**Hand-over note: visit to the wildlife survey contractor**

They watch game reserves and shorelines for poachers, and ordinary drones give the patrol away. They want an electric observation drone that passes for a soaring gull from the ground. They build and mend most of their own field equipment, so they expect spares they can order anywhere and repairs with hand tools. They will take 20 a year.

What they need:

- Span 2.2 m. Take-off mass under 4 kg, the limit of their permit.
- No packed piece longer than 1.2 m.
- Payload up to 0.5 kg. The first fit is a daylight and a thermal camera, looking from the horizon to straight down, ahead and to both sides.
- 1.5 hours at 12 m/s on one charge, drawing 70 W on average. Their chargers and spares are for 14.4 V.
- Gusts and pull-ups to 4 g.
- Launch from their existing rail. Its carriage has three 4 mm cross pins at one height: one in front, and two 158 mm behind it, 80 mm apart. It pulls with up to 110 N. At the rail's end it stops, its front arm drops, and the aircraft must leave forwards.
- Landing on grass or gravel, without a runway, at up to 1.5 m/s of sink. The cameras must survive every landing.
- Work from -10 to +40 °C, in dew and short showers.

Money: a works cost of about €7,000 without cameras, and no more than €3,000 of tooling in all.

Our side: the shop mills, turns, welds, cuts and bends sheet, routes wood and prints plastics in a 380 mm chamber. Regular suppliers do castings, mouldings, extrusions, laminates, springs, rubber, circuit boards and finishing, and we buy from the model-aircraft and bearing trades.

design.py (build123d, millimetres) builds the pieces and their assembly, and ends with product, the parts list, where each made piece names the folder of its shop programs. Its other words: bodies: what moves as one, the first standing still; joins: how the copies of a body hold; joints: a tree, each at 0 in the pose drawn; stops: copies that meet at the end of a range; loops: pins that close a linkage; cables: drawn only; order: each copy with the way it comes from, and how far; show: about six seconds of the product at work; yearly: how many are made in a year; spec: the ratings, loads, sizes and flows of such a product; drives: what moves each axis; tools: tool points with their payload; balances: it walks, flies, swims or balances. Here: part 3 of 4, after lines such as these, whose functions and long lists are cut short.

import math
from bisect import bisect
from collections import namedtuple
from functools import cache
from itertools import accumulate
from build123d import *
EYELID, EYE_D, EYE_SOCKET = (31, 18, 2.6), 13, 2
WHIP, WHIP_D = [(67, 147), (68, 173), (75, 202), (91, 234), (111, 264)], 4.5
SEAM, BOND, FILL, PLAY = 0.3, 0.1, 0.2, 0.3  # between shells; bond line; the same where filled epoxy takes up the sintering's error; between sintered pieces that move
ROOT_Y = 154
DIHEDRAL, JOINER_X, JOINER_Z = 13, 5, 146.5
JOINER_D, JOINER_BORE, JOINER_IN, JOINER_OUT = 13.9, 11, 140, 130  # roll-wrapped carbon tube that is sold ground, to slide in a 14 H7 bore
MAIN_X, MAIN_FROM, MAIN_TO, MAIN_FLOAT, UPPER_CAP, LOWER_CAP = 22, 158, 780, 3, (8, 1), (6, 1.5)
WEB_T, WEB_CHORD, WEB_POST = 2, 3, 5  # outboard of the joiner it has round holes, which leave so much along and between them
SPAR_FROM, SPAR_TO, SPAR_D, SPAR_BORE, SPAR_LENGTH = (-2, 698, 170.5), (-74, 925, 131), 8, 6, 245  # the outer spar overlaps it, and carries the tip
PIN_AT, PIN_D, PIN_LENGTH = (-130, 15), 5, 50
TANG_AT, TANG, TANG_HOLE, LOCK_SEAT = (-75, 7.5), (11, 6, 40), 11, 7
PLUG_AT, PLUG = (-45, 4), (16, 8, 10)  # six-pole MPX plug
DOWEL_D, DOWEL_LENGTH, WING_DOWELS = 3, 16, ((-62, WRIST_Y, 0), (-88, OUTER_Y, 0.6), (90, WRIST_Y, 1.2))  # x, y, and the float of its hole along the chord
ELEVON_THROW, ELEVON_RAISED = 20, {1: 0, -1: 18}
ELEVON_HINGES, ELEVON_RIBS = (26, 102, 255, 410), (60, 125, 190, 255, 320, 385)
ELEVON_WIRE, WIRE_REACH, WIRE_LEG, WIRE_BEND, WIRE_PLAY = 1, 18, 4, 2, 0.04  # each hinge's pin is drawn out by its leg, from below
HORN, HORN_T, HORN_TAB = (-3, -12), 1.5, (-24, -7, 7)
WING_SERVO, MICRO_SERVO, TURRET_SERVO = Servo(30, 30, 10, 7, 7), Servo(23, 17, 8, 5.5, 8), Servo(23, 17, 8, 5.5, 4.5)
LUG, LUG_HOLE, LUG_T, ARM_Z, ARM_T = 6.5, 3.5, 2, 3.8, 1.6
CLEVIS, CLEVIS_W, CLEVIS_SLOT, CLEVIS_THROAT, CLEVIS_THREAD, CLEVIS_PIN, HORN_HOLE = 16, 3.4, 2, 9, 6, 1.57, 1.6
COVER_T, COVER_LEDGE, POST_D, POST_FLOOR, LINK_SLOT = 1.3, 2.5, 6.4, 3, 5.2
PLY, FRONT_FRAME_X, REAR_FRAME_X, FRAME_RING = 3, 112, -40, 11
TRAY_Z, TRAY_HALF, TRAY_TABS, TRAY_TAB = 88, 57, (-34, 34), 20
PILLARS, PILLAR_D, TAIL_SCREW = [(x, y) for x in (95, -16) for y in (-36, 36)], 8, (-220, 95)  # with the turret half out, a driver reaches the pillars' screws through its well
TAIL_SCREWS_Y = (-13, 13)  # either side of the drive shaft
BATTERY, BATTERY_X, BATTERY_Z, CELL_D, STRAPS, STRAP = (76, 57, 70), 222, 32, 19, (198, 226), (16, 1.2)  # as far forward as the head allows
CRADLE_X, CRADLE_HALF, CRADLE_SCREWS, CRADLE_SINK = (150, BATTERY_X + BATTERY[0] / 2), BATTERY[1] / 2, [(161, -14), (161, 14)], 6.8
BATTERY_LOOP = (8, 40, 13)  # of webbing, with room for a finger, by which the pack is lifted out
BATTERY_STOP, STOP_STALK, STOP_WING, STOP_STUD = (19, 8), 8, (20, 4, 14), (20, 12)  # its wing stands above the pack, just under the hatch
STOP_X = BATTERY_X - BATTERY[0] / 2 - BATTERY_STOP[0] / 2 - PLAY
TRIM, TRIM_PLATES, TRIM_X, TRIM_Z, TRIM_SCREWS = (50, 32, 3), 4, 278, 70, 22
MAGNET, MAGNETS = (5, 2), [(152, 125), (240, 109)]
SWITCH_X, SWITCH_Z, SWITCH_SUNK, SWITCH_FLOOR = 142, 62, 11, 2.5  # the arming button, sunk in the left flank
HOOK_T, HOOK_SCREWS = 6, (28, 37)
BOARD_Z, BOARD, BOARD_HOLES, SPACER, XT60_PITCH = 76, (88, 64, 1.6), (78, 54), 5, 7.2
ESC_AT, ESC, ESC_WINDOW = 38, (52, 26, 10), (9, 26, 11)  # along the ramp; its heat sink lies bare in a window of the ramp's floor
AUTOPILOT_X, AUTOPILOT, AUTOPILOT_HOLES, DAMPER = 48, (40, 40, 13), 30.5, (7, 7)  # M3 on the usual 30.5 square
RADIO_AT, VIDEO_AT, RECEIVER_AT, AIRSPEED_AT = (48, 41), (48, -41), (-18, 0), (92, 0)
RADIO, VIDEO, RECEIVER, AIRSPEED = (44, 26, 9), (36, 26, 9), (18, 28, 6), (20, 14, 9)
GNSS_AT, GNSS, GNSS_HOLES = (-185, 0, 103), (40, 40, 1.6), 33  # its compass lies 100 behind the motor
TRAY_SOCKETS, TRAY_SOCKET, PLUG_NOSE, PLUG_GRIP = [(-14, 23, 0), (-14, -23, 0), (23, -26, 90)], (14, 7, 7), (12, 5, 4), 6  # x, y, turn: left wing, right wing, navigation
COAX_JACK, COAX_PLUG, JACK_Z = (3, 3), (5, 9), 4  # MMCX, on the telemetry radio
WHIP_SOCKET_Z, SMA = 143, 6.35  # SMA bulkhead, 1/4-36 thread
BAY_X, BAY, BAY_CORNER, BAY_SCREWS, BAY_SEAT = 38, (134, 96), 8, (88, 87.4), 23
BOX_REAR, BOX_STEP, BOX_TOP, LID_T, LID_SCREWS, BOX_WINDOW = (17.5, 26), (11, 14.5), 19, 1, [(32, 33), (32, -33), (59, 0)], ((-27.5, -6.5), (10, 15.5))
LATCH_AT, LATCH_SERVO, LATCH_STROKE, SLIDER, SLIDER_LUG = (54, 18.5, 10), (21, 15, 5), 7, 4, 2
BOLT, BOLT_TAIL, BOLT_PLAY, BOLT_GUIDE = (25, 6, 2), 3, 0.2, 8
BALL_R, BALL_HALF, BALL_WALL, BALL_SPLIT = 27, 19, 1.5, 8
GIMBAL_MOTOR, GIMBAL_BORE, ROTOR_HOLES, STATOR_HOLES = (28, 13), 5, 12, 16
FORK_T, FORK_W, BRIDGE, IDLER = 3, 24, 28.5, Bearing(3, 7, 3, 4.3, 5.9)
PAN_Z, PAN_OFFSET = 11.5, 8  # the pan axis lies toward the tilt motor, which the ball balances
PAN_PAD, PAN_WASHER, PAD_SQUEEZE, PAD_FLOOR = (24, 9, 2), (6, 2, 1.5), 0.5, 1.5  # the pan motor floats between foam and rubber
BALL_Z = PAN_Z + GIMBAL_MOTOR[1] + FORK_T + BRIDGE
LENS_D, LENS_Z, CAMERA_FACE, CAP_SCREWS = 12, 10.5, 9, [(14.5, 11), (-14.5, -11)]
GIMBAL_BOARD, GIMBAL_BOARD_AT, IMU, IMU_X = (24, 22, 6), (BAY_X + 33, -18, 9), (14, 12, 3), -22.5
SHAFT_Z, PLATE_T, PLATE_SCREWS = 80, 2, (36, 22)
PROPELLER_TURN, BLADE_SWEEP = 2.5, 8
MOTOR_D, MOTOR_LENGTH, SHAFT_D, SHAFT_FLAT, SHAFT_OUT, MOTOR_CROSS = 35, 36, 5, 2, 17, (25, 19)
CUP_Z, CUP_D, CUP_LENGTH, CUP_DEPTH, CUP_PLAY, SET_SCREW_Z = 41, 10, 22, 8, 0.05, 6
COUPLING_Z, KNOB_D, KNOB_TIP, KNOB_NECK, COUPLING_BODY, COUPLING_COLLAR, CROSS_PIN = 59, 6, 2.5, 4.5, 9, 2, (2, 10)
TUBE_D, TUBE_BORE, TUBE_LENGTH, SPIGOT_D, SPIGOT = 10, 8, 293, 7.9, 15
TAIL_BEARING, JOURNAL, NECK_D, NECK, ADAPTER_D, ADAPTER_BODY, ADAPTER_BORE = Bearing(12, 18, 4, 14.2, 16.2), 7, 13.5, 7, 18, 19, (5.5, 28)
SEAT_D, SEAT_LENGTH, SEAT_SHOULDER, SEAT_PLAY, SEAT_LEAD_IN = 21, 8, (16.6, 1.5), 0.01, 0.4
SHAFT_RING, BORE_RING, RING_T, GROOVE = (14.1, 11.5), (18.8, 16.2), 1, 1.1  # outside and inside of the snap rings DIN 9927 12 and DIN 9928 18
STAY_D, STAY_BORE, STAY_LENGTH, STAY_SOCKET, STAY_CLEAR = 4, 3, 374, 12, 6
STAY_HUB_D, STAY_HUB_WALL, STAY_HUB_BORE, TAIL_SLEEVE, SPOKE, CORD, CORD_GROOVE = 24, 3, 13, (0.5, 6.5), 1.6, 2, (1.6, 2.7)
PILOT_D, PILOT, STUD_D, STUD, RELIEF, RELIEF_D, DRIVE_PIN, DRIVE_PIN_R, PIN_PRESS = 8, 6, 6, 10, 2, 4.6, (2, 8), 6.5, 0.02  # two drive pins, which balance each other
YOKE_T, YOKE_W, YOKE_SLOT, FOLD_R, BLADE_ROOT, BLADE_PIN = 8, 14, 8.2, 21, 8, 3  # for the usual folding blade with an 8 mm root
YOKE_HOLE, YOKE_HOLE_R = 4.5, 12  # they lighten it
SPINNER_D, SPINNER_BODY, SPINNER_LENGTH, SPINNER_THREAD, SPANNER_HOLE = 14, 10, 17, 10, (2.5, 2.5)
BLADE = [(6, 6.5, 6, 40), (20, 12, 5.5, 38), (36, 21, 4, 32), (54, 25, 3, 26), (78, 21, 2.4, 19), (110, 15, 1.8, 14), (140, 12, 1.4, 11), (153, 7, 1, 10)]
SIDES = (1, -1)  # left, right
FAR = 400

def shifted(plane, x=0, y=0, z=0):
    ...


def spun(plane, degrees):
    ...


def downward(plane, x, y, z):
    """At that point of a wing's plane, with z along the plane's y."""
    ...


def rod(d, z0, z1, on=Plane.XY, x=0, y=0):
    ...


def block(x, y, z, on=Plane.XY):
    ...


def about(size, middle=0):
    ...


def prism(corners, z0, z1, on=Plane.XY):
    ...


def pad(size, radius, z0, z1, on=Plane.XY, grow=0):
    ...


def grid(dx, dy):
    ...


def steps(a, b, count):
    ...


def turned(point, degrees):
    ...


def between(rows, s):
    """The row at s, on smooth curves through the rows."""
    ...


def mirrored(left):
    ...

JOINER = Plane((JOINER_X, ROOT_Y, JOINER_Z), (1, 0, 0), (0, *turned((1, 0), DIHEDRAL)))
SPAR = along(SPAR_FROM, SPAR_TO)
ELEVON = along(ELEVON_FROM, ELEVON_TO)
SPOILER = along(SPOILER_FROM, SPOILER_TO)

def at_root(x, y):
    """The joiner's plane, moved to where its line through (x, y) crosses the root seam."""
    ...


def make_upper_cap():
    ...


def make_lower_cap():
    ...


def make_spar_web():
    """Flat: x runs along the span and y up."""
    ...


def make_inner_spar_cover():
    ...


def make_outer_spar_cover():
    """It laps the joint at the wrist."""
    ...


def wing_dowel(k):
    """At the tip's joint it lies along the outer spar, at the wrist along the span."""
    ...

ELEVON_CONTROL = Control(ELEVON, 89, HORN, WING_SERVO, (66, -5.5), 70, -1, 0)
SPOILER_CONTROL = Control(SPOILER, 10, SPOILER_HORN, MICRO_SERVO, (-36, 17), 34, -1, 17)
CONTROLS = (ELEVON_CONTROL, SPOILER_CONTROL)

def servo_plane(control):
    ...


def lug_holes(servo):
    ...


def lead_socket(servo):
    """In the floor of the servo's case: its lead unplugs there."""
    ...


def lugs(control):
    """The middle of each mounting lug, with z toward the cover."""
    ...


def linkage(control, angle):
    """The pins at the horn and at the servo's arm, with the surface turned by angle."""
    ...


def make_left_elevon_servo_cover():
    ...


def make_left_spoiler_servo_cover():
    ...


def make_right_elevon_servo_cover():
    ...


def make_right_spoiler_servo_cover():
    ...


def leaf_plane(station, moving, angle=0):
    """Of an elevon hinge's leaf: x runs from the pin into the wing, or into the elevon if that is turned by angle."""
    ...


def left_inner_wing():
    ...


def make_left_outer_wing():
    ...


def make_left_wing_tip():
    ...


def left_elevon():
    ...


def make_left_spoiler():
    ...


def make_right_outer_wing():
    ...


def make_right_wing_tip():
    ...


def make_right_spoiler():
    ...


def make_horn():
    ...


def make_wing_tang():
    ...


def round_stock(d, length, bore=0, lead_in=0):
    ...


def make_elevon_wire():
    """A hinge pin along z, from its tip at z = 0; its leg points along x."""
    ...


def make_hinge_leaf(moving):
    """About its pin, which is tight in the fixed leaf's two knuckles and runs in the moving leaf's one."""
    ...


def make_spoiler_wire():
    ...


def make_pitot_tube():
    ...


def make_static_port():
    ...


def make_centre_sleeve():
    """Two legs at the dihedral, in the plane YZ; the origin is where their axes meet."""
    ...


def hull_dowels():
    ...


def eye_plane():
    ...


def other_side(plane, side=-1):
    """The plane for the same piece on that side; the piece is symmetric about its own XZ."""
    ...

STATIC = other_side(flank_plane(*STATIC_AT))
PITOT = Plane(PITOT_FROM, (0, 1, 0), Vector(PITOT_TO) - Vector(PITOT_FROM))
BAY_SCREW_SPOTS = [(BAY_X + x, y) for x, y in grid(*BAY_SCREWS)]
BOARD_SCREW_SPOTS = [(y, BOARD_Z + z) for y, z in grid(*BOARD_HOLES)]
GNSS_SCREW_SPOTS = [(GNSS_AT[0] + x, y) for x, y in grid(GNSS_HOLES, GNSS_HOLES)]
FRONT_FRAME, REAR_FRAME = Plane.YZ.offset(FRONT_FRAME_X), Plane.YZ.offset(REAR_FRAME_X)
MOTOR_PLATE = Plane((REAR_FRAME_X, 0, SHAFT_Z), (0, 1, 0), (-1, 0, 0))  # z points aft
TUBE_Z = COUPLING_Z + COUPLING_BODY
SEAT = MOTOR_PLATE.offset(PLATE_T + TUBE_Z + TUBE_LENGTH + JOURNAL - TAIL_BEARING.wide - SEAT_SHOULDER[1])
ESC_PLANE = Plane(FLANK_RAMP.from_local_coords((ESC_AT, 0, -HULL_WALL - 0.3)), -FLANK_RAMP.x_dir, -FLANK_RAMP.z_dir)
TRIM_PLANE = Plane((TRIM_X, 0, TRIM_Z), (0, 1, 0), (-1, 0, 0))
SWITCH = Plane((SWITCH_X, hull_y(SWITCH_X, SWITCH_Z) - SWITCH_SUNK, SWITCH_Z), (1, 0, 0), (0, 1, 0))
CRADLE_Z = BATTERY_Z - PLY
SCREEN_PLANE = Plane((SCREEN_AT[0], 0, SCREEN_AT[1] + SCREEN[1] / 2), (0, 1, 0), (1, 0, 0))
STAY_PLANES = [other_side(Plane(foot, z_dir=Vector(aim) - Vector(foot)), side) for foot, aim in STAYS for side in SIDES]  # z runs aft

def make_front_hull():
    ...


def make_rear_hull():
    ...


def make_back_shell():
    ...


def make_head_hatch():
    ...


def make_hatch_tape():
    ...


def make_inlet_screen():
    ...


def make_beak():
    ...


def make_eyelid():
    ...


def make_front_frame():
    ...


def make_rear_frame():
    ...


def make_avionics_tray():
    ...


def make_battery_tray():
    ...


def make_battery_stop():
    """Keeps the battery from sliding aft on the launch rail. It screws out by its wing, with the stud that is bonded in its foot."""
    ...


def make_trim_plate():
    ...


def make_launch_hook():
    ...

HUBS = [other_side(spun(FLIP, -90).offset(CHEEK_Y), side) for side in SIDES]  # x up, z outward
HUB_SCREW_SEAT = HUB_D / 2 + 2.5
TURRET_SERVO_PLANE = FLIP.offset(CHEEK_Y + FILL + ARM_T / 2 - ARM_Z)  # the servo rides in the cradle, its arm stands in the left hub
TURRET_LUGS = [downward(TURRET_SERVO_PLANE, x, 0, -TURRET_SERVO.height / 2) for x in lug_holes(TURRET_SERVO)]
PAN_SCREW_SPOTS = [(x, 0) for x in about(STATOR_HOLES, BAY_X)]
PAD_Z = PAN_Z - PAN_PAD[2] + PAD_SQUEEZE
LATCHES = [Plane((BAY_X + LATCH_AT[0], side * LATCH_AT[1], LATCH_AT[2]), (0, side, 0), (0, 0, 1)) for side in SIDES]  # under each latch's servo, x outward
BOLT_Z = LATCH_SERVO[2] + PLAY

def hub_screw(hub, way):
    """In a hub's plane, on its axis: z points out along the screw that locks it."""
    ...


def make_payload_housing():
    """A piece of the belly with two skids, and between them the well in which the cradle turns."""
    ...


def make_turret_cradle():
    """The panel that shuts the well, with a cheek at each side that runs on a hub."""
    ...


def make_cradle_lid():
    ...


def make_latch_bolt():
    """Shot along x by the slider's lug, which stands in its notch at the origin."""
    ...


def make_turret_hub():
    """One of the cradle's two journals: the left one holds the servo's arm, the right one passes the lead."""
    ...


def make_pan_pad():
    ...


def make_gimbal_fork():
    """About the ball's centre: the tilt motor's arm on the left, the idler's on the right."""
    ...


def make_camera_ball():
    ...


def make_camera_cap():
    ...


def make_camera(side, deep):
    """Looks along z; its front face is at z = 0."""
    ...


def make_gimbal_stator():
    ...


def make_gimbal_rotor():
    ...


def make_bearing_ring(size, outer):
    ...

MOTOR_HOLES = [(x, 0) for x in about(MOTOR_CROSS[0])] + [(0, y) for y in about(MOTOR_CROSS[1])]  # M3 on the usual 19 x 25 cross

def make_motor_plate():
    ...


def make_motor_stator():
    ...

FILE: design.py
def make_motor_rotor():
    with BuildPart() as rotor:
        add(round_stock(MOTOR_D, MOTOR_LENGTH - 6.5, MOTOR_D - 6).moved(Pos(0, 0, 6.5)))
        with BuildSketch(Plane.XY.offset(MOTOR_LENGTH)):
            Circle(MOTOR_D / 2 - 1)
            with PolarLocations(10.5, 6):
                Circle(3, mode=Mode.SUBTRACT)
        extrude(amount=-4)
        add(rod(SHAFT_D, 0.5, MOTOR_LENGTH + SHAFT_OUT))
        add(block(about(6), (-5, -SHAFT_FLAT), (MOTOR_LENGTH + 3, FAR)), mode=Mode.SUBTRACT)
    return rotor.part


def make_drive_cup():
    with BuildPart() as cup:
        add(round_stock(CUP_D, CUP_LENGTH, 0, 0.3))
        add([rod(SHAFT_D, 0, CUP_LENGTH - CUP_DEPTH - 1), rod(KNOB_D + CUP_PLAY, CUP_LENGTH - CUP_DEPTH, CUP_LENGTH),
             block(about(CUP_D + 1), about(CROSS_PIN[0] + CUP_PLAY), (CUP_LENGTH - CUP_DEPTH + 1, CUP_LENGTH))], mode=Mode.SUBTRACT)
        with Locations(Plane((0, -CUP_D / 2, SET_SCREW_Z), z_dir=(0, -1, 0))):
            Hole(3 / 2, CUP_D / 2)  # M3, on the flat of the shaft
    return cup.part


def coupling_profiles():
    """(radius, z) from the spigot's end up to the collar, and the ends of the ball's arc; z = 0 is the ball's centre."""
    end, spigot, r = COUPLING_BODY + SPIGOT, SPIGOT_D / 2, KNOB_D / 2
    return ([(spigot - 0.5, end), (spigot, end - 0.5), (spigot, COUPLING_BODY), (TUBE_D / 2 - 0.3, COUPLING_BODY), (TUBE_D / 2, COUPLING_BODY - 0.3)],
            [(math.sqrt(r ** 2 - KNOB_TIP ** 2), -KNOB_TIP), (KNOB_NECK / 2, math.sqrt(r ** 2 - (KNOB_NECK / 2) ** 2))])


def make_shaft_coupling():
    spigot, (tip, neck) = coupling_profiles()
    collar = COUPLING_BODY - COUPLING_COLLAR
    with BuildPart() as coupling:
        with BuildSketch(Plane.XZ):
            with BuildLine():
                Polyline(tip, (0, tip[1]), (0, spigot[0][1]), *spigot, (TUBE_D / 2, collar), (neck[0], collar), neck)
                ThreePointArc(tip, (KNOB_D / 2, 0), neck)
            make_face()
        revolve(axis=Axis.Z)
        add(rod(CROSS_PIN[0] - PIN_PRESS, *about(KNOB_D + 1), Plane.YZ), mode=Mode.SUBTRACT)
    return coupling.part


def make_snap_ring(outside, inside):
    with BuildPart() as ring:
        add(round_stock(outside, RING_T, inside))
        add(block((0, outside), about(2.5), about(4)), mode=Mode.SUBTRACT)
    return ring.part


def adapter_profiles():
    """(radius, z) from the spigot's end up to the flange, and from the stud's end up to the flange; z = 0 is the end of the tube."""
    flange, step, end, r = JOURNAL + NECK, ADAPTER_BODY + PILOT, ADAPTER_BODY + PILOT + STUD, ADAPTER_D / 2
    spigot, journal, pilot = SPIGOT_D / 2, TAIL_BEARING.bore / 2 + 0.005, PILOT_D / 2 - 0.015
    return ([(spigot - 0.5, -SPIGOT), (spigot, 0.5 - SPIGOT), (spigot, 0), (journal - 0.5, 0), (journal, 0.5), (journal, JOURNAL), (NECK_D / 2, JOURNAL),
             (NECK_D / 2, flange), (r - 0.3, flange), (r, flange + 0.3)],
            [(STUD_D / 2 - 0.7, end), (STUD_D / 2, end - 0.7), (STUD_D / 2, step), (pilot - 0.4, step), (pilot, step - 0.4), (pilot, ADAPTER_BODY),
             (r - 0.3, ADAPTER_BODY), (r, ADAPTER_BODY - 0.3)])


def make_propeller_adapter():
    front, rear = adapter_profiles()
    with BuildPart() as adapter:
        with BuildSketch(Plane.XZ):
            Polygon((0, -SPIGOT), *front, *rear[::-1], (0, rear[0][1]), align=None)
            with Locations((STUD_D / 2, ADAPTER_BODY + PILOT)):
                Rectangle(STUD_D - RELIEF_D, RELIEF, align=(Align.CENTER, Align.MIN), mode=Mode.SUBTRACT)
            with Locations((SHAFT_RING[1] / 2, JOURNAL - TAIL_BEARING.wide)):
                Rectangle(2, GROOVE, align=(Align.MIN, Align.MAX), mode=Mode.SUBTRACT)
        revolve(axis=Axis.Z)
        with Locations([(x, 0, ADAPTER_BODY) for x in about(2 * DRIVE_PIN_R)]):
            Hole((DRIVE_PIN[0] - PIN_PRESS) / 2, DRIVE_PIN[1] / 2 + 0.5)
        with Locations(Plane.XY.offset(-SPIGOT).reverse()):
            Hole(ADAPTER_BORE[0] / 2, ADAPTER_BORE[1])
    return adapter.part


def make_stay_hub():
    """Holds the bearing seat against a shoulder, and the stays in three pairs of sockets; it is drawn in its place."""
    with BuildPart() as hub:
        add([rod(STAY_D + 2 * (FILL + 1), STAY_LENGTH - STAY_SOCKET, STAY_LENGTH + 8, stay) for stay in STAY_PLANES])
        add(rod(2 * STAY_HUB_D, -STAY_HUB_WALL / 2, SEAT_LENGTH, SEAT), mode=Mode.SUBTRACT)
        add(round_stock(STAY_HUB_D, STAY_HUB_WALL + SEAT_LENGTH, 0, 0.6).moved(SEAT.offset(-STAY_HUB_WALL).location))
        add([rod(SEAT_D + 2 * FILL, 0, SEAT_LENGTH, SEAT), rod(STAY_HUB_BORE, -STAY_HUB_WALL - 1, 1, SEAT),
             *(rod(STAY_D + 2 * FILL, STAY_LENGTH - STAY_SOCKET - 1, STAY_LENGTH + PLAY, stay) for stay in STAY_PLANES)], mode=Mode.SUBTRACT)
    return hub.part


def make_o_ring():
    with BuildPart() as ring:
        Torus((STAY_HUB_D + CORD) / 2, CORD / 2)
    return ring.part


def make_bearing_seat():
    groove = SEAT_SHOULDER[1] + TAIL_BEARING.wide
    with BuildPart() as seat:
        add(round_stock(SEAT_D, SEAT_LENGTH, SEAT_SHOULDER[0]))
        add([rod(TAIL_BEARING.d + SEAT_PLAY, SEAT_SHOULDER[1], SEAT_LENGTH), rod(BORE_RING[0], groove, groove + GROOVE)], mode=Mode.SUBTRACT)
        chamfer(edges().filter_by(GeomType.CIRCLE).group_by(Axis.Z)[-1], SEAT_LEAD_IN)
    return seat.part


def make_propeller_yoke():
    with BuildPart() as yoke:
        with BuildSketch(Plane.XZ):
            with Locations((0, YOKE_T / 2)):
                SlotCenterToCenter(2 * FOLD_R, YOKE_T)
                with GridLocations(2 * FOLD_R, 0, 2, 1):
                    Circle(BLADE_PIN / 2 + 0.025, mode=Mode.SUBTRACT)
                with GridLocations(2 * YOKE_HOLE_R, 0, 2, 1):
                    Circle(YOKE_HOLE / 2, mode=Mode.SUBTRACT)
        extrude(amount=YOKE_W / 2, both=True)
        with BuildSketch():  # the floor of each slot stops its blade, open and folded
            with GridLocations(2 * (FOLD_R - BLADE_ROOT / 2 + 10), 0, 2, 1):
                Rectangle(20, YOKE_SLOT)
        extrude(amount=YOKE_T, mode=Mode.SUBTRACT)
        with Locations(Plane.XY.reverse()):
            CounterSinkHole(PILOT_D / 2, PILOT_D / 2 + 0.4, YOKE_T, 90)
        with Locations([Plane((x, 0, 0), z_dir=(0, 0, -1)) for x in about(2 * DRIVE_PIN_R)]):
            Hole(DRIVE_PIN[0] / 2 + 0.05, DRIVE_PIN[1] / 2 + 0.5)
    return yoke.part


def spinner_nose():
    """Radius of the ogive, and the point (radius, z) at which it meets the tip's small flat."""
    rise, run = SPINNER_D / 2 - 1, SPINNER_LENGTH - SPINNER_BODY
    return (rise ** 2 + run ** 2) / (2 * rise), (1, SPINNER_LENGTH)


def make_spinner():
    radius, tip = spinner_nose()
    r = SPINNER_D / 2
    with BuildPart() as spinner:
        with BuildSketch(Plane.XZ):
            with BuildLine():
                Polyline(tip, (0, SPINNER_LENGTH), (0, 0), (r - 0.3, 0), (r, 0.3), (r, SPINNER_BODY))
                RadiusArc((r, SPINNER_BODY), tip, -radius)
            make_face()
        revolve(axis=Axis.Z)
        add([rod(STUD_D, 0, SPINNER_THREAD), rod(STUD_D - 1, 0, SPINNER_THREAD + 3)], mode=Mode.SUBTRACT)  # M6
        with Locations([Plane((way * r, 0, SPINNER_BODY / 2), z_dir=(way, 0, 0)) for way in SIDES]):
            Hole(SPANNER_HOLE[0] / 2, SPANNER_HOLE[1])  # for a pin spanner
    return spinner.part


def blade_section(r):
    chord, thick, pitch = between(BLADE, r)
    plane = Plane((r, 0, 0), (0, *turned((1, 0), -pitch)), (1, 0, 0))
    return Wire([Edge.make_spline([plane.from_local_coords((chord * x, thick * y)) for x, y in (turned((0.5, 0), a) for a in range(0, 360, 30))], periodic=True, parameters=list(range(13)))])


def make_blade():
    """About its pin, which lies along y; it points along x."""
    half = BLADE_ROOT / 2 - 0.04
    with BuildPart() as blade:
        add(Solid.make_loft([blade_section(r) for r in steps(BLADE[0][0], BLADE[-1][0], 12)]))
        with BuildSketch(Plane.XZ):
            Polygon((-half, -half), (BLADE_ROOT, -half), (BLADE_ROOT, half), (-half, half), align=None)
            fillet(vertices().group_by(Axis.X)[0].sort_by(Axis.Y)[-1], half)
            Circle(BLADE_PIN / 2 + 0.02, mode=Mode.SUBTRACT)
        extrude(amount=BLADE_ROOT / 2, both=True)
    return blade.part


# ================================================================ bought units
def make_servo_case(servo):
    """z is the output's axis, and z = 0 the face that it leaves."""
    with BuildPart() as case:
        with BuildSketch():
            with Locations((servo.length / 2 - servo.shaft_in, 0)):
                RectangleRounded(servo.length, servo.thick, 1)
        extrude(amount=-servo.height)
        with BuildSketch(Plane.XZ):
            with Locations((servo.length / 2 - servo.shaft_in, -servo.height / 2)):
                RectangleRounded(servo.length + 2 * LUG, 7, 2.5)
            with Locations([(x, -servo.height / 2) for x in lug_holes(servo)]):
                Circle(2.4 / 2, mode=Mode.SUBTRACT)
        extrude(amount=LUG_T / 2, both=True)
        add(rod(servo.thick - 1, 0, 1))
        add([rod(4.04, -5, 1), block(about(6), about(3), (-1, 3), Plane(lead_socket(servo)))], mode=Mode.SUBTRACT)
    return case.part


def make_servo_output(servo):
    with BuildPart() as output:
        add([rod(4, -5, 2), rod(5.6, 1.1, ARM_Z + ARM_T / 2)])
        with BuildSketch(Plane.XY.offset(ARM_Z)):
            SlotCenterPoint((servo.arm / 2, 0), (servo.arm, 0), 3.8)
            with Locations((servo.arm, 0)):
                Circle(HORN_HOLE / 2, mode=Mode.SUBTRACT)
        extrude(amount=ARM_T / 2, both=True)
    return output.part


def make_latch_servo():
    """Its board on z = 0, with the motor, the gear cover, and the lead screw along x between two end blocks."""
    length, width, high = LATCH_SERVO
    run = (LATCH_STROKE + SLIDER) / 2
    with BuildPart() as servo:
        add(pad((length, width), 1, 0, 1))
        add([block(sorted((way * run, way * (run + 2))), about(SLIDER + 1), (1, high)) for way in SIDES])
        add([rod(1.4, -run, run, Plane.YZ, 0, 3), rod(4, -run - 2, run, Plane.YZ, width / 2 - 2.5, 2.9), block((-run - 4, -run - 2), (-2.5, width / 2 - 0.5), (1, high))])
    return servo.part


def make_latch_slider():
    with BuildPart() as slider:
        add([block(about(SLIDER), about(SLIDER), (1.05, LATCH_SERVO[2])), block(about(SLIDER_LUG), about(SLIDER_LUG), (LATCH_SERVO[2], BOLT_Z + BOLT[2] + 0.5))])
        add(rod(1.45, *about(SLIDER), Plane.YZ, 0, 3), mode=Mode.SUBTRACT)
    return slider.part


def make_clevis():
    """Of spring steel: its pin, along z, is fast in one leaf, and the other springs off it. Its thread lies along x."""
    with BuildPart() as clevis:
        with BuildSketch():
            SlotCenterPoint(((CLEVIS_THROAT - 0.5) / 2, 0), (0, 0), CLEVIS_W + 0.2)
        extrude(amount=CLEVIS_W / 2, both=True)
        add(rod(CLEVIS_W + 0.1, CLEVIS_THROAT - 1, CLEVIS, Plane.YZ))
        add([block((-5, CLEVIS_THROAT - 1), about(10), about(CLEVIS_SLOT)), rod(2, CLEVIS_THROAT, CLEVIS, Plane.YZ)], mode=Mode.SUBTRACT)
        add(rod(CLEVIS_PIN, *about(CLEVIS_W + 0.4)))
    return clevis.part


def make_module(size, sockets, wide=11):
    """A small electronic unit on z = 0: its board, its can, and keyed sockets at its front (1) and rear (-1) ends."""
    length, width, high = size
    with BuildPart() as unit:
        with BuildSketch():
            RectangleRounded(length, width, 2)
        extrude(amount=1.6)
        with BuildSketch():
            RectangleRounded(length - 10, width - 3, 1)
        extrude(amount=high)
        for x in sockets:
            add(block(about(4.4, x * (length / 2 - 2.5)), about(min(width - 5, wide)), (1.6, 5.8)))
            add(block(about(6, x * length / 2), about(min(width - 5, wide) - 1.6), (2.4, 5)), mode=Mode.SUBTRACT)
    return unit.part


def make_radio():
    with BuildPart() as radio:
        add(make_module(RADIO, (-1,)))
        add([block((RADIO[0] / 2 - 4.5, RADIO[0] / 2), about(5), (1, JACK_Z + 2.5)), rod(COAX_JACK[0], RADIO[0] / 2, RADIO[0] / 2 + COAX_JACK[1], Plane.YZ, 0, JACK_Z)])
    return radio.part


def make_coax_plug():
    with BuildPart() as plug:
        add(round_stock(*COAX_PLUG, 0, 0.4))
        add(rod(COAX_JACK[0] - PIN_PRESS, 0, COAX_JACK[1]), mode=Mode.SUBTRACT)
    return plug.part


def plug_nose(grow, z0, z1):
    """One cut corner keys it."""
    x, y = PLUG_NOSE[0] / 2 + grow, PLUG_NOSE[1] / 2 + grow
    return prism([(-x, -y), (x, -y), (x, y - 1.5), (x - 1.5, y), (-x, y)], z0, z1)


def make_tray_socket():
    with BuildPart() as socket:
        add(pad(TRAY_SOCKET[:2], 0.5, 0, TRAY_SOCKET[2]))
        add(plug_nose(0, TRAY_SOCKET[2] - PLUG_NOSE[2], TRAY_SOCKET[2]), mode=Mode.SUBTRACT)
    return socket.part


def make_back_plug():
    with BuildPart() as plug:
        add([pad(TRAY_SOCKET[:2], 0.5, 0, PLUG_GRIP), plug_nose(PIN_PRESS / 2, -PLUG_NOSE[2], 0)])
    return plug.part


def make_autopilot():
    length, width, high = AUTOPILOT
    with BuildPart() as autopilot:
        with BuildSketch():
            RectangleRounded(length, width, 4)
        extrude(amount=high)
        with BuildSketch(Plane.XY.offset(2)):
            with GridLocations(AUTOPILOT_HOLES + 6, AUTOPILOT_HOLES + 6, 2, 2):
                RectangleRounded(13, 13, 3)
            with PolarLocations(length / 2, 4):  # JST-GH sockets
                Rectangle(6, 16)
        extrude(amount=high, mode=Mode.SUBTRACT)
        with Locations(Plane.XY.offset(2)):
            with GridLocations(AUTOPILOT_HOLES, AUTOPILOT_HOLES, 2, 2):
                Hole(3.2 / 2)
    return autopilot.part


def make_damper():
    d, high = DAMPER
    with BuildPart() as damper:
        add([rod(d, 0, high), rod(3, -6.5, 0)])
        add(rod(3, high - 5, high), mode=Mode.SUBTRACT)
    return damper.part


def make_gnss():
    with BuildPart() as receiver:
        with BuildSketch():
            RectangleRounded(*GNSS[:2], 3)
            with GridLocations(GNSS_HOLES, GNSS_HOLES, 2, 2):
                Circle(2.4 / 2, mode=Mode.SUBTRACT)
        extrude(amount=GNSS[2])
        add([pad((25, 25), 2, GNSS[2], GNSS[2] + 4), pad((17, 13), 1, -2.5, 0), block((13, 18), about(11), (-4.2, 0))])  # patch aerial, can, socket
    return receiver.part


def make_power_board():
    with BuildPart() as board:
        with BuildSketch():
            RectangleRounded(*BOARD[:2], 3)
            with GridLocations(*BOARD_HOLES, 2, 2):
                Circle(3.2 / 2, mode=Mode.SUBTRACT)
        extrude(amount=BOARD[2])
    return board.part


def make_speed_controller():
    with BuildPart() as controller:
        with BuildSketch(Plane.YZ):
            with Locations((0, ESC[2] / 2)):
                RectangleRounded(*ESC[1:], 2)
        extrude(amount=ESC[0] / 2, both=True)
        add([rod(8, ESC[0] / 2, ESC[0] / 2 + 9, Plane.YZ, y, ESC[2] / 2) for y in about(9)])  # capacitors
    return controller.part


def make_battery():
    with BuildPart() as battery:
        with BuildSketch():
            with GridLocations(CELL_D, CELL_D, 4, 3):
                Circle(CELL_D / 2 - 0.01)
            RectangleRounded(BATTERY[0] - 5, BATTERY[1] - 5, 8)
        extrude(amount=BATTERY[2])
        wide, span, high = BATTERY_LOOP
        with BuildSketch(Plane.YZ.offset(sum(STRAPS) / 2 - BATTERY_X)):
            with Locations((0, BATTERY[2])):
                RectangleRounded(span, 2 * high, 5)
                RectangleRounded(span - 2, 2 * high - 2, 4, mode=Mode.SUBTRACT)
        extrude(amount=wide / 2, both=True)
    return battery.part


def make_band(width, high, section):
    """A strap round so much, from z = 0 up; it lies across x."""
    wide, thick = section
    with BuildPart() as band:
        with BuildSketch(Plane.YZ):
            with Locations((0, high / 2)):
                RectangleRounded(width + 2 * thick, high + 2 * thick, thick + 0.5)
                Rectangle(width, high, mode=Mode.SUBTRACT)
        extrude(amount=wide / 2, both=True)
    return band.part


def make_spacer():
    with BuildPart() as spacer:
        with BuildSketch():
            RegularPolygon(5.5 / 2, 6, major_radius=False)
        extrude(amount=SPACER)
        add(rod(3, -6, 0))
        add(rod(3, 1, SPACER), mode=Mode.SUBTRACT)
    return spacer.part


def make_imu():
    with BuildPart() as imu:
        add([pad(IMU[:2], 1, 0, 1), pad((IMU[0] - 6, IMU[1] - 4), 0.5, 1, IMU[2])])
    return imu.part


def make_wing_plug(male):
    with BuildPart() as plug:
        add(pad(PLUG[:2], 0.5, *((0, PLUG[2]) if male else (-PLUG[2], 0))))
        add([rod(1.5 if male else 1.55, -5, 0, x=x, y=y) for x in (-4, 0, 4) for y in about(3)], mode=Mode.ADD if male else Mode.SUBTRACT)
    return plug.part


def make_arming_switch():
    """z = 0 is the back of the wall."""
    with BuildPart() as switch:
        add([rod(10, -11, 0), rod(7, 0, 6), rod(4.5, 6, 10), *(block(about(0.6, x), about(2.5), (-15, -11)) for x in about(5))])
    return switch.part


def make_whip():
    (x0, z0), below = WHIP[0], WHIP_SOCKET_Z - 6
    with BuildPart() as whip:
        with BuildLine():
            Spline(*[(x - x0, 0, z - z0) for x, z in WHIP], tangents=[(0, 0, 1), (0.56, 0, 0.83)])
        with BuildSketch():
            Circle(WHIP_D / 2)
        sweep()
        add(rod(SMA, below - z0, 0))
    return whip.part


def make_whip_socket():
    with BuildPart() as socket:
        add([rod(9, -9, 0), rod(4, -14, -9)])
        add(rod(SMA, -6.5, 0), mode=Mode.SUBTRACT)
    return socket.part


def make_glass_eye():
    with BuildPart() as eye:
        with BuildSketch(Plane.XZ):
            with BuildLine():
                Polyline((0, 4.6), (0, 0), (EYE_D / 2, 0), (EYE_D / 2, 2))
                TangentArc((0, 4.6), (EYE_D / 2, 2), tangent=(1, 0))
            make_face()
        revolve(axis=Axis.Z)
    return eye.part


# ================================================================ standard parts
@cache
def standard(name):
    """Screws bear at z = 0 with the shank down; nuts, washers, pins and magnets stand on z = 0."""
    kind, size = name.split()
    d, length = [*map(float, size.lstrip("M").split("x")), 0][:2]
    r, tip = d / 2, [(0, -length), (0.38 * d, -length), (d / 2, -length + 0.12 * d)]
    nut = {"ISO4032": (0.8 * d, 1.5 * d + 1), "ISO10511": (2.4, 5.5), "NUT": (2, 10)}.get(kind)
    washer = {3: (3.5, 0.5), 4: (4.5, 0.8)}.get(d, (d, d))
    profile = {
        "ISO7380": [*tip, (r, 0), (0.95 * d, 0), (0.95 * d, 0.1 * d), (0.8 * d, 0.3 * d), (0.4 * d, 0.55 * d), (0, 0.55 * d)],
        "ISO7045": [*tip, (r, 0), (d, 0), (d, 0.36 * d), (0.6 * d, 0.8 * d), (0, 0.8 * d)],
        "ISO4762": [*tip, (r, 0), (d - 0.25, 0), (d - 0.25, 0.9 * d), (0.9 * d - 0.25, d), (0, d)],
        "ISO10642": [*tip, (r, -0.62 * d), (1.12 * d, 0), (0, 0)],
        "TAPPING": [(0, -length), (0.1 * d, -length), (r, -length + 0.8 * d), (r, 0), (0.95 * d, 0), (0.95 * d, 0.48 * d), (0.63 * d, 0.83 * d), (0, 0.83 * d)],
        "ISO4026": [*tip, (r, 0), (0, 0)],
        "ROD": [*tip, (r, 0), (0, 0)],
        "INSERT": [(r, -length), (r + 0.5, -length), (r + 0.5, 0), (r, 0)],
        "ISO2338": [(0, 0), (0.4 * d, 0), (r, 0.1 * d), (r, length - 0.1 * d), (0.4 * d, length), (0, length)],
        "MAGNET": [(0, 0), (r - 0.15, 0), (r, 0.15), (r, length - 0.15), (r - 0.15, length), (0, length)],
        "ISO7089": [(r + 0.15, 0), (washer[0], 0), washer, (r + 0.15, washer[1])],
        "ISO10511": [(r, 2.4), (2.6, 2.4), (2.2, 4), (r, 4)]}.get(kind)
    with BuildPart() as part:
        if profile:
            with BuildSketch(Plane.XZ):
                Polygon(*profile, align=None)
            revolve(axis=Axis.Z)
        if nut:
            with BuildSketch():
                RegularPolygon(nut[1] / 2, 6, major_radius=False)
                Circle(r, mode=Mode.SUBTRACT)
            extrude(amount=nut[0])
        if kind in ("ISO7380", "ISO7045", "ISO4762", "ISO10642", "TAPPING", "ISO4026"):
            with BuildSketch(Plane.XY.offset(max(z for _, z in profile))):
                RegularPolygon(0.28 * d, 6, major_radius=False)
            extrude(amount=-0.4 * d, mode=Mode.SUBTRACT)
    return part.part


# ================================================================ pieces that lie slanted in the build chamber
def nested(part, way):
    with BuildPart() as turned_part:
        add(way * part)
    return turned_part.part


NEST_WING = {side: Rot(0, -45, 0) * Pos(0, -side * 340, -180) for side in SIDES}
NEST_ELEVON = {side: Rot(side * 56, 0, 0) * Pos(140, -side * 740, -160) for side in SIDES}

def make_left_inner_wing():
    return nested(left_inner_wing(), NEST_WING[1])


def make_right_inner_wing():
    return nested(mirrored(left_inner_wing()), NEST_WING[-1])


def make_left_elevon():
    return nested(left_elevon(), NEST_ELEVON[1])


def make_right_elevon():
    return nested(mirrored(left_elevon()), NEST_ELEVON[-1])


# ================================================================ where everything stands
def up(x, y, z):
    return Plane((x, y, z), (1, 0, 0), (0, 0, 1))


def down(x, y, z):
    return Plane((x, y, z), (1, 0, 0), (0, 0, -1))


def over(plane):
    return Plane(plane.origin, plane.x_dir, -plane.z_dir)


def both(plane):
    return [other_side(plane, side) for side in SIDES]


def flat_piece(plane, thick, side):
    """A cut plate that lies centred on a plane of the left wing, or its twin on the right."""
    return other_side(plane.offset(-thick / 2) if side > 0 else over(plane.offset(thick / 2)), side)


def copies(part, planes):
    return [plane.location * part for plane in planes]


def pose(control, side):
    return ELEVON_RAISED[side] if control is ELEVON_CONTROL else 0


def arm_plane(control, side):
    arm = linkage(control, pose(control, side))[1] - Vector(control.shaft)
    return other_side(spun(servo_plane(control), math.degrees(math.atan2(arm.Y, arm.X))), side)


def link_ends(control, side):
    """The planes of a link's two pins, at the horn and at the servo, each with x toward the other."""
    a, b = (control.hinge.from_local_coords((p.X, p.Y, control.station)) for p in linkage(control, pose(control, side)))
    return [other_side(Plane(p, q - p, control.hinge.z_dir), side) for p, q in ((a, b), (b, a))]


def pushrod_plane(control, side):
    end = link_ends(control, side)[0]
    return Plane(end.from_local_coords((CLEVIS - CLEVIS_THREAD, 0, 0)), end.z_dir, -end.x_dir)


def lock_nut_plane(end):
    return Plane(end.from_local_coords((CLEVIS, 0, 0)), end.z_dir, end.x_dir)


def hinge_pin_plane(side, station):
    """The pin runs through its hinge from outboard, and its leg hangs in the gap under the hinge line."""
    return other_side(spun(ELEVON, 90).offset(station - WIRE_REACH / 2), side)


def elevon_place(side):
    hinge = other_side(ELEVON, side)
    return spun(hinge, side * ELEVON_RAISED[side]).location * hinge.location.inverse() * NEST_ELEVON[side].inverse()


BOARD_PLANE = Plane((FRONT_FRAME_X + PLY + SPACER, 0, BOARD_Z), (0, -1, 0), (1, 0, 0))  # the power plugs lie at the top, under the hatch
TRAY_TOP = TRAY_Z + PLY
PLUG_TOP = TRAY_TOP + TRAY_SOCKET[2] + PLUG_GRIP
DAMPER_SPOTS = [(AUTOPILOT_X + x, y) for x, y in grid(AUTOPILOT_HOLES, AUTOPILOT_HOLES)]
MOTOR = MOTOR_PLATE.offset(PLATE_T)
ROTOR = spun(MOTOR, PROPELLER_TURN)
COUPLING, ADAPTER = ROTOR.offset(COUPLING_Z), ROTOR.offset(TUBE_Z + TUBE_LENGTH)
YOKE = ADAPTER.offset(ADAPTER_BODY)
BLADES = [shifted(spun(YOKE, turn), FOLD_R, 0, YOKE_T / 2) for turn in (0, 180)]
CUP = ROTOR.offset(CUP_Z)
TAIL_RINGS = ADAPTER.offset(JOURNAL - TAIL_BEARING.wide)
BALL = Plane((BAY_X, -PAN_OFFSET, BALL_Z), (-1, 0, 0), (0, 0, -1))  # shut in, the turret stands on its head and looks aft
PAN_MOTOR = up(BAY_X, 0, PAN_Z)
TILT_MOTOR, IDLER_PLANE = (Plane(BALL.from_local_coords((0, y, 0)), BALL.z_dir, -BALL.y_dir) for y in (BALL_HALF + GIMBAL_MOTOR[1], -BALL_HALF - 1))
LENSES = Plane(BALL.origin, BALL.y_dir, BALL.x_dir)
SLIDERS = [shifted(latch, LATCH_STROKE / 2) for latch in LATCHES]
SOCKET_PLANES = [spun(up(x, y, TRAY_TOP), turn) for x, y, turn in TRAY_SOCKETS]
COAX = Plane((RADIO_AT[0] + RADIO[0] / 2, RADIO_AT[1], TRAY_TOP + JACK_Z), (0, 1, 0), (1, 0, 0))
HINGES = [(side, station) for side in SIDES for station in ELEVON_HINGES]
LINKS = [(control, side) for control in CONTROLS for side in SIDES]
LINK_ENDS = [end for link in LINKS for end in link_ends(*link)]

if __name__ == "__main__":
    wing_case, wing_output, micro_case, micro_output = (make(servo) for servo in (WING_SERVO, MICRO_SERVO) for make in (make_servo_case, make_servo_output))
    blade, horn, tang, gimbal_stator, gimbal_rotor = make_blade(), make_horn(), make_wing_tang(), make_gimbal_stator(), make_gimbal_rotor()
    tang_plane = over(downward(at_root(*TANG_AT), 0, 0, 0))
    inserts = [*(up(x, y, CRADLE_Z) for x, y in (*CRADLE_SCREWS, (STOP_X, 0))), *(down(x, y, BAY_SEAT) for x, y in BAY_SCREW_SPOTS), *(shifted(TRIM_PLANE, y) for y in about(TRIM_SCREWS)),
               *(down(TAIL_SCREW[0], y, TAIL_SCREW[1]) for y in TAIL_SCREWS_Y), *(down(x, y, TRAY_TOP) for x, y in PILLARS), IDLER_PLANE]
    spar_caps = [Plane((MAIN_X, 0, 0), (side, 0, 0), (0, 0, 1)) for side in SIDES]
    board_spots, plate_spots = [shifted(FRONT_FRAME, y, z) for y, z in BOARD_SCREW_SPOTS], [shifted(MOTOR_PLATE, x, y) for x, y in grid(*PLATE_SCREWS)]
    assembly = Compound(children=[
        Location() * make_front_hull(),  # Front hull-1
        Location() * make_rear_hull(),  # Rear hull-1
        Location() * make_back_shell(),  # Back shell-1
        Location() * make_head_hatch(),  # Head hatch-1
        Location() * make_hatch_tape(),  # Hatch tape-1
        SCREEN_PLANE.location * make_inlet_screen(),  # Inlet screen-1
        Location() * make_beak(),  # Beak-1
        *copies(make_eyelid(), both(eye_plane().offset(-EYE_SOCKET))),  # Eyelid
        *copies(make_glass_eye(), both(eye_plane().offset(-EYE_SOCKET))),  # Eye
        *copies(standard("MAGNET 5x2"), [plane(x, 0, z) for plane in (down, up) for x, z in MAGNETS]),  # Magnet
        *copies(standard("ISO2338 3x6"), hull_dowels()),  # Hull dowel
        *copies(standard("INSERT M3x5"), inserts),  # Insert M3
        Pos(WHIP[0][0], 0, WHIP[0][1]) * make_whip(),  # Whip antenna-1
        Pos(WHIP[0][0], 0, WHIP_SOCKET_Z) * make_whip_socket(),  # Antenna socket-1
        PITOT.location * make_pitot_tube(),  # Pitot tube-1
        over(STATIC).location * make_static_port(),  # Static port-1

        NEST_WING[1].inverse() * make_left_inner_wing(),  # Left inner wing-1
        NEST_WING[-1].inverse() * make_right_inner_wing(),  # Right inner wing-1
        Location() * make_left_outer_wing(),  # Left outer wing-1
        Location() * make_right_outer_wing(),  # Right outer wing-1
        Location() * make_left_wing_tip(),  # Left wing tip-1
        Location() * make_right_wing_tip(),  # Right wing tip-1
        elevon_place(1) * make_left_elevon(),  # Left elevon-1
        elevon_place(-1) * make_right_elevon(),  # Right elevon-1
        Location() * make_left_spoiler(),  # Left spoiler-1
        Location() * make_right_spoiler(),  # Right spoiler-1
        *copies(make_hinge_leaf(False), [other_side(leaf_plane(station, False), side) for side, station in HINGES]),  # Fixed leaf
        *copies(make_hinge_leaf(True), [other_side(leaf_plane(station, True, ELEVON_RAISED[side]), side) for side, station in HINGES]),  # Moving leaf
        *copies(make_elevon_wire(), [hinge_pin_plane(*hinge) for hinge in HINGES]),  # Elevon wire
        *copies(make_spoiler_wire(), both(SPOILER)),  # Spoiler wire
        *copies(horn, [flat_piece(spun(ELEVON, ELEVON_RAISED[side]).offset(ELEVON_CONTROL.station), HORN_T, side) for side in SIDES]),  # Horn
        *copies(round_stock(JOINER_D, JOINER_IN + JOINER_OUT, JOINER_BORE, 0.5), both(JOINER.offset(-JOINER_IN))),  # Wing joiner
        *copies(round_stock(SPAR_D, SPAR_LENGTH, SPAR_BORE, 0.5), both(SPAR)),  # Outer spar
        *copies(make_upper_cap(), spar_caps),  # Upper cap
        *copies(make_lower_cap(), spar_caps),  # Lower cap
        *copies(make_spar_web(), [Plane((MAIN_X - side * WEB_T / 2, 0, 0), (0, side, 0), (side, 0, 0)) for side in SIDES]),  # Spar web
        *copies(make_inner_spar_cover(), spar_caps),  # Inner spar cover
        *copies(make_outer_spar_cover(), spar_caps),  # Outer spar cover
        *copies(round_stock(PIN_D, PIN_LENGTH, 0, 0.8), both(at_root(*PIN_AT).offset(-PIN_LENGTH / 2))),  # Incidence pin
        *copies(standard("ISO2338 3x16"), [plane for k in range(len(WING_DOWELS)) for plane in both(wing_dowel(k).offset(-DOWEL_LENGTH / 2))]),  # Wing dowel
        *copies(tang, [flat_piece(tang_plane, TANG[1], side) for side in SIDES]),  # Wing tang
        *copies(standard("ISO7380 M4x10"), both(downward(at_root(*TANG_AT), 0, LOCK_SEAT, -TANG_HOLE))),  # Wing screw
        *copies(make_wing_plug(True), both(at_root(*PLUG_AT))),  # Wing plug
        *copies(make_wing_plug(False), both(at_root(*PLUG_AT))),  # Wing socket
        Pos(JOINER_X, 0, JOINER_Z - ROOT_Y * math.tan(math.radians(DIHEDRAL))) * make_centre_sleeve(),  # Centre sleeve-1

        *copies(wing_case, both(servo_plane(ELEVON_CONTROL))),  # Elevon servo
        *copies(wing_output, [arm_plane(ELEVON_CONTROL, side) for side in SIDES]),  # Elevon servo arm
        *copies(micro_case, both(servo_plane(SPOILER_CONTROL))),  # Spoiler servo
        *copies(micro_output, [arm_plane(SPOILER_CONTROL, side) for side in SIDES]),  # Spoiler servo arm
        *copies(make_clevis(), LINK_ENDS),  # Clevis
        *copies(standard("ROD M2x50"), [pushrod_plane(ELEVON_CONTROL, side) for side in SIDES]),  # Elevon pushrod
        *copies(standard("ROD M2x14"), [pushrod_plane(SPOILER_CONTROL, side) for side in SIDES]),  # Spoiler pushrod
        *copies(standard("ISO4032 M2"), map(lock_nut_plane, [*LINK_ENDS[::2], *LINK_ENDS[1:4:2]])),  # Lock nut
        Location() * make_left_elevon_servo_cover(),  # Left elevon servo cover-1
        Location() * make_right_elevon_servo_cover(),  # Right elevon servo cover-1
        Location() * make_left_spoiler_servo_cover(),  # Left spoiler servo cover-1
        Location() * make_right_spoiler_servo_cover(),  # Right spoiler servo cover-1
        *copies(standard("TAPPING 2.2x9.5"), [other_side(lug.offset(LUG_T / 2 + POST_FLOOR), side) for control, side in LINKS for lug in lugs(control)]),  # Servo screw

        FRONT_FRAME.location * make_front_frame(),  # Front frame-1
        REAR_FRAME.location * make_rear_frame(),  # Rear frame-1
        Pos(0, 0, TRAY_Z) * make_avionics_tray(),  # Avionics tray-1
        *copies(standard("ISO7089 M3"), [down(x, y, TRAY_Z) for x, y in PILLARS]),  # Shell washer
        *copies(standard("ISO7380 M3x10"), [down(x, y, TRAY_Z - 0.5) for x, y in PILLARS]),  # Shell screw
        *copies(standard("ISO7380 M3x10"), [down(TAIL_SCREW[0], y, TAIL_SCREW[1] - 4.5) for y in TAIL_SCREWS_Y]),  # Tail screw
        Plane((FRONT_FRAME_X + PLY, HOOK_T / 2, 0), (1, 0, 0), (0, -1, 0)).location * make_launch_hook(),  # Launch hook-1
        *copies(standard("ISO7380 M3x10"), [over(shifted(FRONT_FRAME, 0, z)) for z in HOOK_SCREWS]),  # Hook screw
        Pos(0, 0, CRADLE_Z) * make_battery_tray(),  # Battery tray-1
        *copies(standard("ISO10642 M3x8"), [up(x, y, BATTERY_Z) for x, y in CRADLE_SCREWS]),  # Battery tray screw
        Pos(BATTERY_X, 0, BATTERY_Z) * make_battery(),  # Battery-1
        *copies(make_band(BATTERY[1], BATTERY[2] + PLY, STRAP), [up(x, 0, CRADLE_Z) for x in STRAPS]),  # Battery strap
        Pos(STOP_X, 0, BATTERY_Z) * make_battery_stop(),  # Battery stop-1
        Pos(STOP_X, 0, BATTERY_Z + STOP_STUD[1]) * standard(f"ROD M3x{STOP_STUD[0]}"),  # Stop stud-1
        *copies(make_trim_plate(), [TRIM_PLANE.offset(k * TRIM[2]) for k in range(TRIM_PLATES)]),  # Trim plate
        *copies(standard("ISO7380 M3x20"), [shifted(TRIM_PLANE, y, 0, TRIM_PLATES * TRIM[2]) for y in about(TRIM_SCREWS)]),  # Trim screw
        SWITCH.location * make_arming_switch(),  # Arming switch-1
        SWITCH.offset(SWITCH_FLOOR).location * standard("NUT M7"),  # Switch nut-1
        *copies(make_spacer(), [spot.offset(PLY) for spot in board_spots]),  # Spacer
        *copies(standard("ISO4032 M3"), map(over, board_spots)),  # Spacer nut
        BOARD_PLANE.location * make_power_board(),  # Power board-1
        *copies(standard("ISO7380 M3x5"), [spot.offset(PLY + SPACER + BOARD[2]) for spot in board_spots]),  # Board screw
        ESC_PLANE.location * make_speed_controller(),  # Speed controller-1
        *copies(make_damper(), [up(x, y, TRAY_TOP) for x, y in DAMPER_SPOTS]),  # Damper
        *copies(standard("ISO4032 M3"), [down(x, y, TRAY_Z) for x, y in DAMPER_SPOTS]),  # Damper nut
        Pos(AUTOPILOT_X, 0, TRAY_TOP + DAMPER[1]) * make_autopilot(),  # Autopilot-1
        *copies(standard("ISO7380 M3x6"), [up(x, y, TRAY_TOP + DAMPER[1] + 2) for x, y in DAMPER_SPOTS]),  # Autopilot screw
        Pos(*RADIO_AT, TRAY_TOP) * make_radio(),  # Telemetry radio-1
        COAX.location * make_coax_plug(),  # Coax plug-1
        *copies(make_tray_socket(), SOCKET_PLANES),  # Tray socket
        *copies(make_back_plug(), [socket.offset(TRAY_SOCKET[2]) for socket in SOCKET_PLANES]),  # Back plug
        Pos(*VIDEO_AT, TRAY_TOP) * make_module(VIDEO, (-1, 1)),  # Video transmitter-1
        Pos(*RECEIVER_AT, TRAY_TOP) * make_module(RECEIVER, (1,)),  # Control receiver-1
        Pos(*AIRSPEED_AT, TRAY_TOP) * make_module(AIRSPEED, (-1,)),  # Airspeed sensor-1
        Pos(GNSS_AT) * make_gnss(),  # Navigation receiver-1
        *copies(standard("TAPPING 2.2x6.5"), [down(x, y, GNSS_AT[2]) for x, y in GNSS_SCREW_SPOTS]),  # Receiver screw

        MOTOR_PLATE.location * make_motor_plate(),  # Motor plate-1
        *copies(standard("ISO7380 M3x12"), [spot.offset(PLATE_T) for spot in plate_spots]),  # Plate screw
        *copies(standard("ISO7089 M3"), [over(spot.offset(-PLY)) for spot in plate_spots]),  # Plate washer
        *copies(standard("ISO10511 M3"), [over(spot.offset(-PLY - 0.5)) for spot in plate_spots]),  # Plate nut
        MOTOR.location * make_motor_stator(),  # Motor stator-1
        ROTOR.location * make_motor_rotor(),  # Motor rotor-1
        *copies(standard("ISO7380 M3x6"), [over(shifted(MOTOR_PLATE, x, y)) for x, y in MOTOR_HOLES]),  # Motor screw
        CUP.location * make_drive_cup(),  # Drive cup-1
        over(downward(CUP, 0, -SHAFT_FLAT - 3, SET_SCREW_Z)).location * standard("ISO4026 M3x3"),  # Set screw-1
        COUPLING.location * make_shaft_coupling(),  # Shaft coupling-1
        Plane(COUPLING.origin, COUPLING.z_dir, COUPLING.x_dir).offset(-CROSS_PIN[1] / 2).location * standard("ISO2338 2x10"),  # Cross pin-1
        ROTOR.offset(TUBE_Z).location * round_stock(TUBE_D, TUBE_LENGTH, TUBE_BORE),  # Drive shaft-1
        ADAPTER.location * make_propeller_adapter(),  # Propeller adapter-1
        TAIL_RINGS.location * make_bearing_ring(TAIL_BEARING, False),  # Tail inner ring-1
        TAIL_RINGS.location * make_bearing_ring(TAIL_BEARING, True),  # Tail outer ring-1
        TAIL_RINGS.offset(-RING_T).location * make_snap_ring(*SHAFT_RING),  # Shaft ring-1
        TAIL_RINGS.offset(TAIL_BEARING.wide).location * make_snap_ring(*BORE_RING),  # Bore ring-1
        SEAT.location * make_bearing_seat(),  # Bearing seat-1
        Location() * make_stay_hub(),  # Stay hub-1
        *copies(round_stock(STAY_D, STAY_LENGTH, STAY_BORE, 0.3), STAY_PLANES),  # Tail stay
        SEAT.offset(sum(TAIL_SLEEVE) / 2).location * make_o_ring(),  # Tail O-ring-1
        *copies(standard("ISO2338 2x8"), [shifted(YOKE, x, 0, -DRIVE_PIN[1] / 2) for x in about(2 * DRIVE_PIN_R)]),  # Drive pin
        YOKE.location * make_propeller_yoke(),  # Propeller yoke-1
        YOKE.offset(YOKE_T).location * make_spinner(),  # Spinner-1
        *[hinge.location * Rot(0, -BLADE_SWEEP, 0) * blade for hinge in BLADES],  # Blade
        *copies(standard("ISO4762 M3x20"), [downward(hinge, 0, YOKE_W / 2, 0) for hinge in BLADES]),  # Blade screw
        *copies(standard("ISO10511 M3"), [over(downward(hinge, 0, -YOKE_W / 2, 0)) for hinge in BLADES]),  # Blade nut

        Location() * make_payload_housing(),  # Payload housing-1
        *copies(standard("ISO7380 M3x10"), [down(x, y, BAY_SEAT - 5) for x, y in BAY_SCREW_SPOTS]),  # Payload screw
        Location() * make_turret_cradle(),  # Turret cradle-1
        Pos(BAY_X, 0, BOX_TOP) * make_cradle_lid(),  # Cradle lid-1
        *copies(standard("TAPPING 2.2x6.5"), [up(BAY_X + x, y, BOX_TOP + LID_T) for x, y in LID_SCREWS]),  # Lid screw
        *copies(make_latch_servo(), LATCHES),  # Latch servo
        *copies(make_latch_slider(), SLIDERS),  # Latch slider
        *copies(make_latch_bolt(), [SLIDERS[0].offset(BOLT_Z), over(SLIDERS[1].offset(BOLT_Z + BOLT[2]))]),  # Latch bolt
        *copies(make_turret_hub(), HUBS),  # Turret hub
        *copies(standard("TAPPING 2.2x6.5"), [hub_screw(hub, side).offset(HUB_SCREW_SEAT) for hub, side in zip(HUBS, SIDES)]),  # Hub screw
        TURRET_SERVO_PLANE.location * make_servo_case(TURRET_SERVO),  # Turret servo-1
        spun(TURRET_SERVO_PLANE, 90).location * make_servo_output(TURRET_SERVO),  # Turret servo arm-1
        *copies(standard("TAPPING 2.2x6.5"), [over(lug.offset(-LUG_T / 2)) for lug in TURRET_LUGS]),  # Turret servo screw
        Pos(GIMBAL_BOARD_AT) * make_module(GIMBAL_BOARD, (-1,), GIMBAL_BOARD[1]),  # Gimbal controller-1
        Pos(BAY_X, 0, PAD_Z) * make_pan_pad(),  # Pan pad-1
        *copies(round_stock(PAN_WASHER[0], PAN_WASHER[2], PAN_WASHER[1]), [down(x, y, PAD_Z - PAD_FLOOR) for x, y in PAN_SCREW_SPOTS]),  # Pan washer
        *copies(standard("ISO7045 M2x8"), [down(x, y, PAD_Z - PAD_FLOOR - PAN_WASHER[2]) for x, y in PAN_SCREW_SPOTS]),  # Pan screw
        *copies(gimbal_stator, [spun(PAN_MOTOR, 90), TILT_MOTOR]),  # Gimbal stator
        *copies(gimbal_rotor, [PAN_MOTOR, TILT_MOTOR]),  # Gimbal rotor
        BALL.location * make_gimbal_fork(),  # Gimbal fork-1
        BALL.location * make_camera_ball(),  # Camera ball-1
        BALL.location * make_camera_cap(),  # Camera cap-1
        shifted(LENSES, 0, LENS_Z, CAMERA_FACE).location * make_camera(19, 14),  # Daylight camera-1
        shifted(LENSES, 0, -LENS_Z, CAMERA_FACE).location * make_camera(21, 11),  # Thermal camera-1
        spun(LENSES, 90).offset(IMU_X).location * make_imu(),  # Camera gyro-1
        *copies(standard("TAPPING 2.2x9.5"), [shifted(LENSES, y, z, BALL_SPLIT + 4) for y, z in CAP_SCREWS]),  # Cap screw
        *copies(standard("ISO7045 M2x5"), [shifted(TILT_MOTOR, x, 0, GIMBAL_MOTOR[1] + 2) for x in about(ROTOR_HOLES)]),  # Short gimbal screw
        *copies(standard("ISO7045 M2x6"), [*(shifted(PAN_MOTOR, x, 0, GIMBAL_MOTOR[1] + FORK_T) for x in about(ROTOR_HOLES)), *(over(shifted(TILT_MOTOR, 0, y, -FORK_T)) for y in about(STATOR_HOLES))]),  # Long gimbal screw
        IDLER_PLANE.location * make_bearing_ring(IDLER, False),  # Idler inner ring-1
        IDLER_PLANE.location * make_bearing_ring(IDLER, True),  # Idler outer ring-1
        IDLER_PLANE.offset(IDLER.wide).location * standard("ISO4762 M3x8"),  # Idler screw-1
    ])


# ================================================================ product
HANDS = {1: "Left", -1: "Right"}
WHITE, MANTLE, GREY, BLACK = "white paint", "#c9d3e4 paint", "#8fa3c6 paint", "black plastic"
X, Y, Z = Vector(1, 0, 0), Vector(0, 1, 0), Vector(0, 0, 1)


def named(piece, *numbers):
    return [f"{piece}-{n}" for n in numbers]


def first(piece, count):
    return named(piece, *range(1, count + 1))


def made(name, material, finish, **more):
    return {name: {"folder": name.lower().replace(" ", "_"), "material": material, "finish": finish, **more}}


def bought(name, what, finish, material, grams, **more):
    return {name: {"bought": what, "finish": finish, "material": material, "grams": grams, **more}}


def thread(d, pitch, start, end, male=False):
    return {"male": male, "d": d, "pitch": pitch, "from": list(start), "to": list(end)}


def mirror_y(v, side):
    return Vector(v.X, side * v.Y, v.Z)


def put(what, way=None, travel=0, **more):
    return {"put": [what] if isinstance(what, str) else what, **({"from": Vector(way).normalized(), "travel": travel} if way is not None else {}), **more}


def group(name, *steps_):
    return {"group": name, "steps": list(steps_)}


def link_copies(control, side):
    """Numbers of a link's clevises: at the horn, at the servo."""
    k = 2 * LINKS.index((control, side))
    return k + 1, k + 2


def lock_nuts(control, side):
    """A link's nut at the horn; the long elevon rod has a second one at the servo."""
    k = LINKS.index((control, side)) + 1
    return named("Lock nut", k, *([k + len(LINKS)] if control is ELEVON_CONTROL else []))


def hinge_copies(piece, side):
    return named(piece, *(k for k, hinge in enumerate(HINGES, 1) if hinge[0] == side))


MOTOR_NAME = "brushless outrunner motor 35 x 36, 480 rpm/V, 14.4 V 350 W, two ball bearings, thermistor in the winding"
WING_SERVO_NAME = "digital wing servo 30 x 30 x 10, 6 V 1.2 A, 0.6 N m, metal gears, ball-raced, with socket for its lead"
MICRO_SERVO_NAME = "digital micro servo 23 x 17 x 8, 6 V 0.6 A, 0.28 N m, metal gears, with socket for its lead"
LATCH_SERVO_NAME = "linear micro servo 21 x 15 x 5, 6 V 0.2 A, 7 mm stroke, 2.4 N, self-locking lead screw"
TAIL_BEARING_NAME = "ball bearing 6701-2RS, 12 x 18 x 4"
HINGE_NAME = "nylon pinned hinge 16 x 28, for a loose 1 mm pin"
PIECES = {
    **made("Front hull", "PA12", WHITE), **made("Rear hull", "PA12", WHITE), **made("Back shell", "PA12", MANTLE), **made("Head hatch", "PA12", WHITE),
    **made("Beak", "PA12", "#f2b71c paint"), **made("Eyelid", "resin", "#7a1428 paint"),

    **{name: entry for hand in HANDS.values() for piece in ("inner wing", "outer wing", "wing tip", "elevon", "elevon servo cover", "spoiler servo cover")
       for name, entry in made(f"{hand} {piece}", "PA12", GREY).items()},
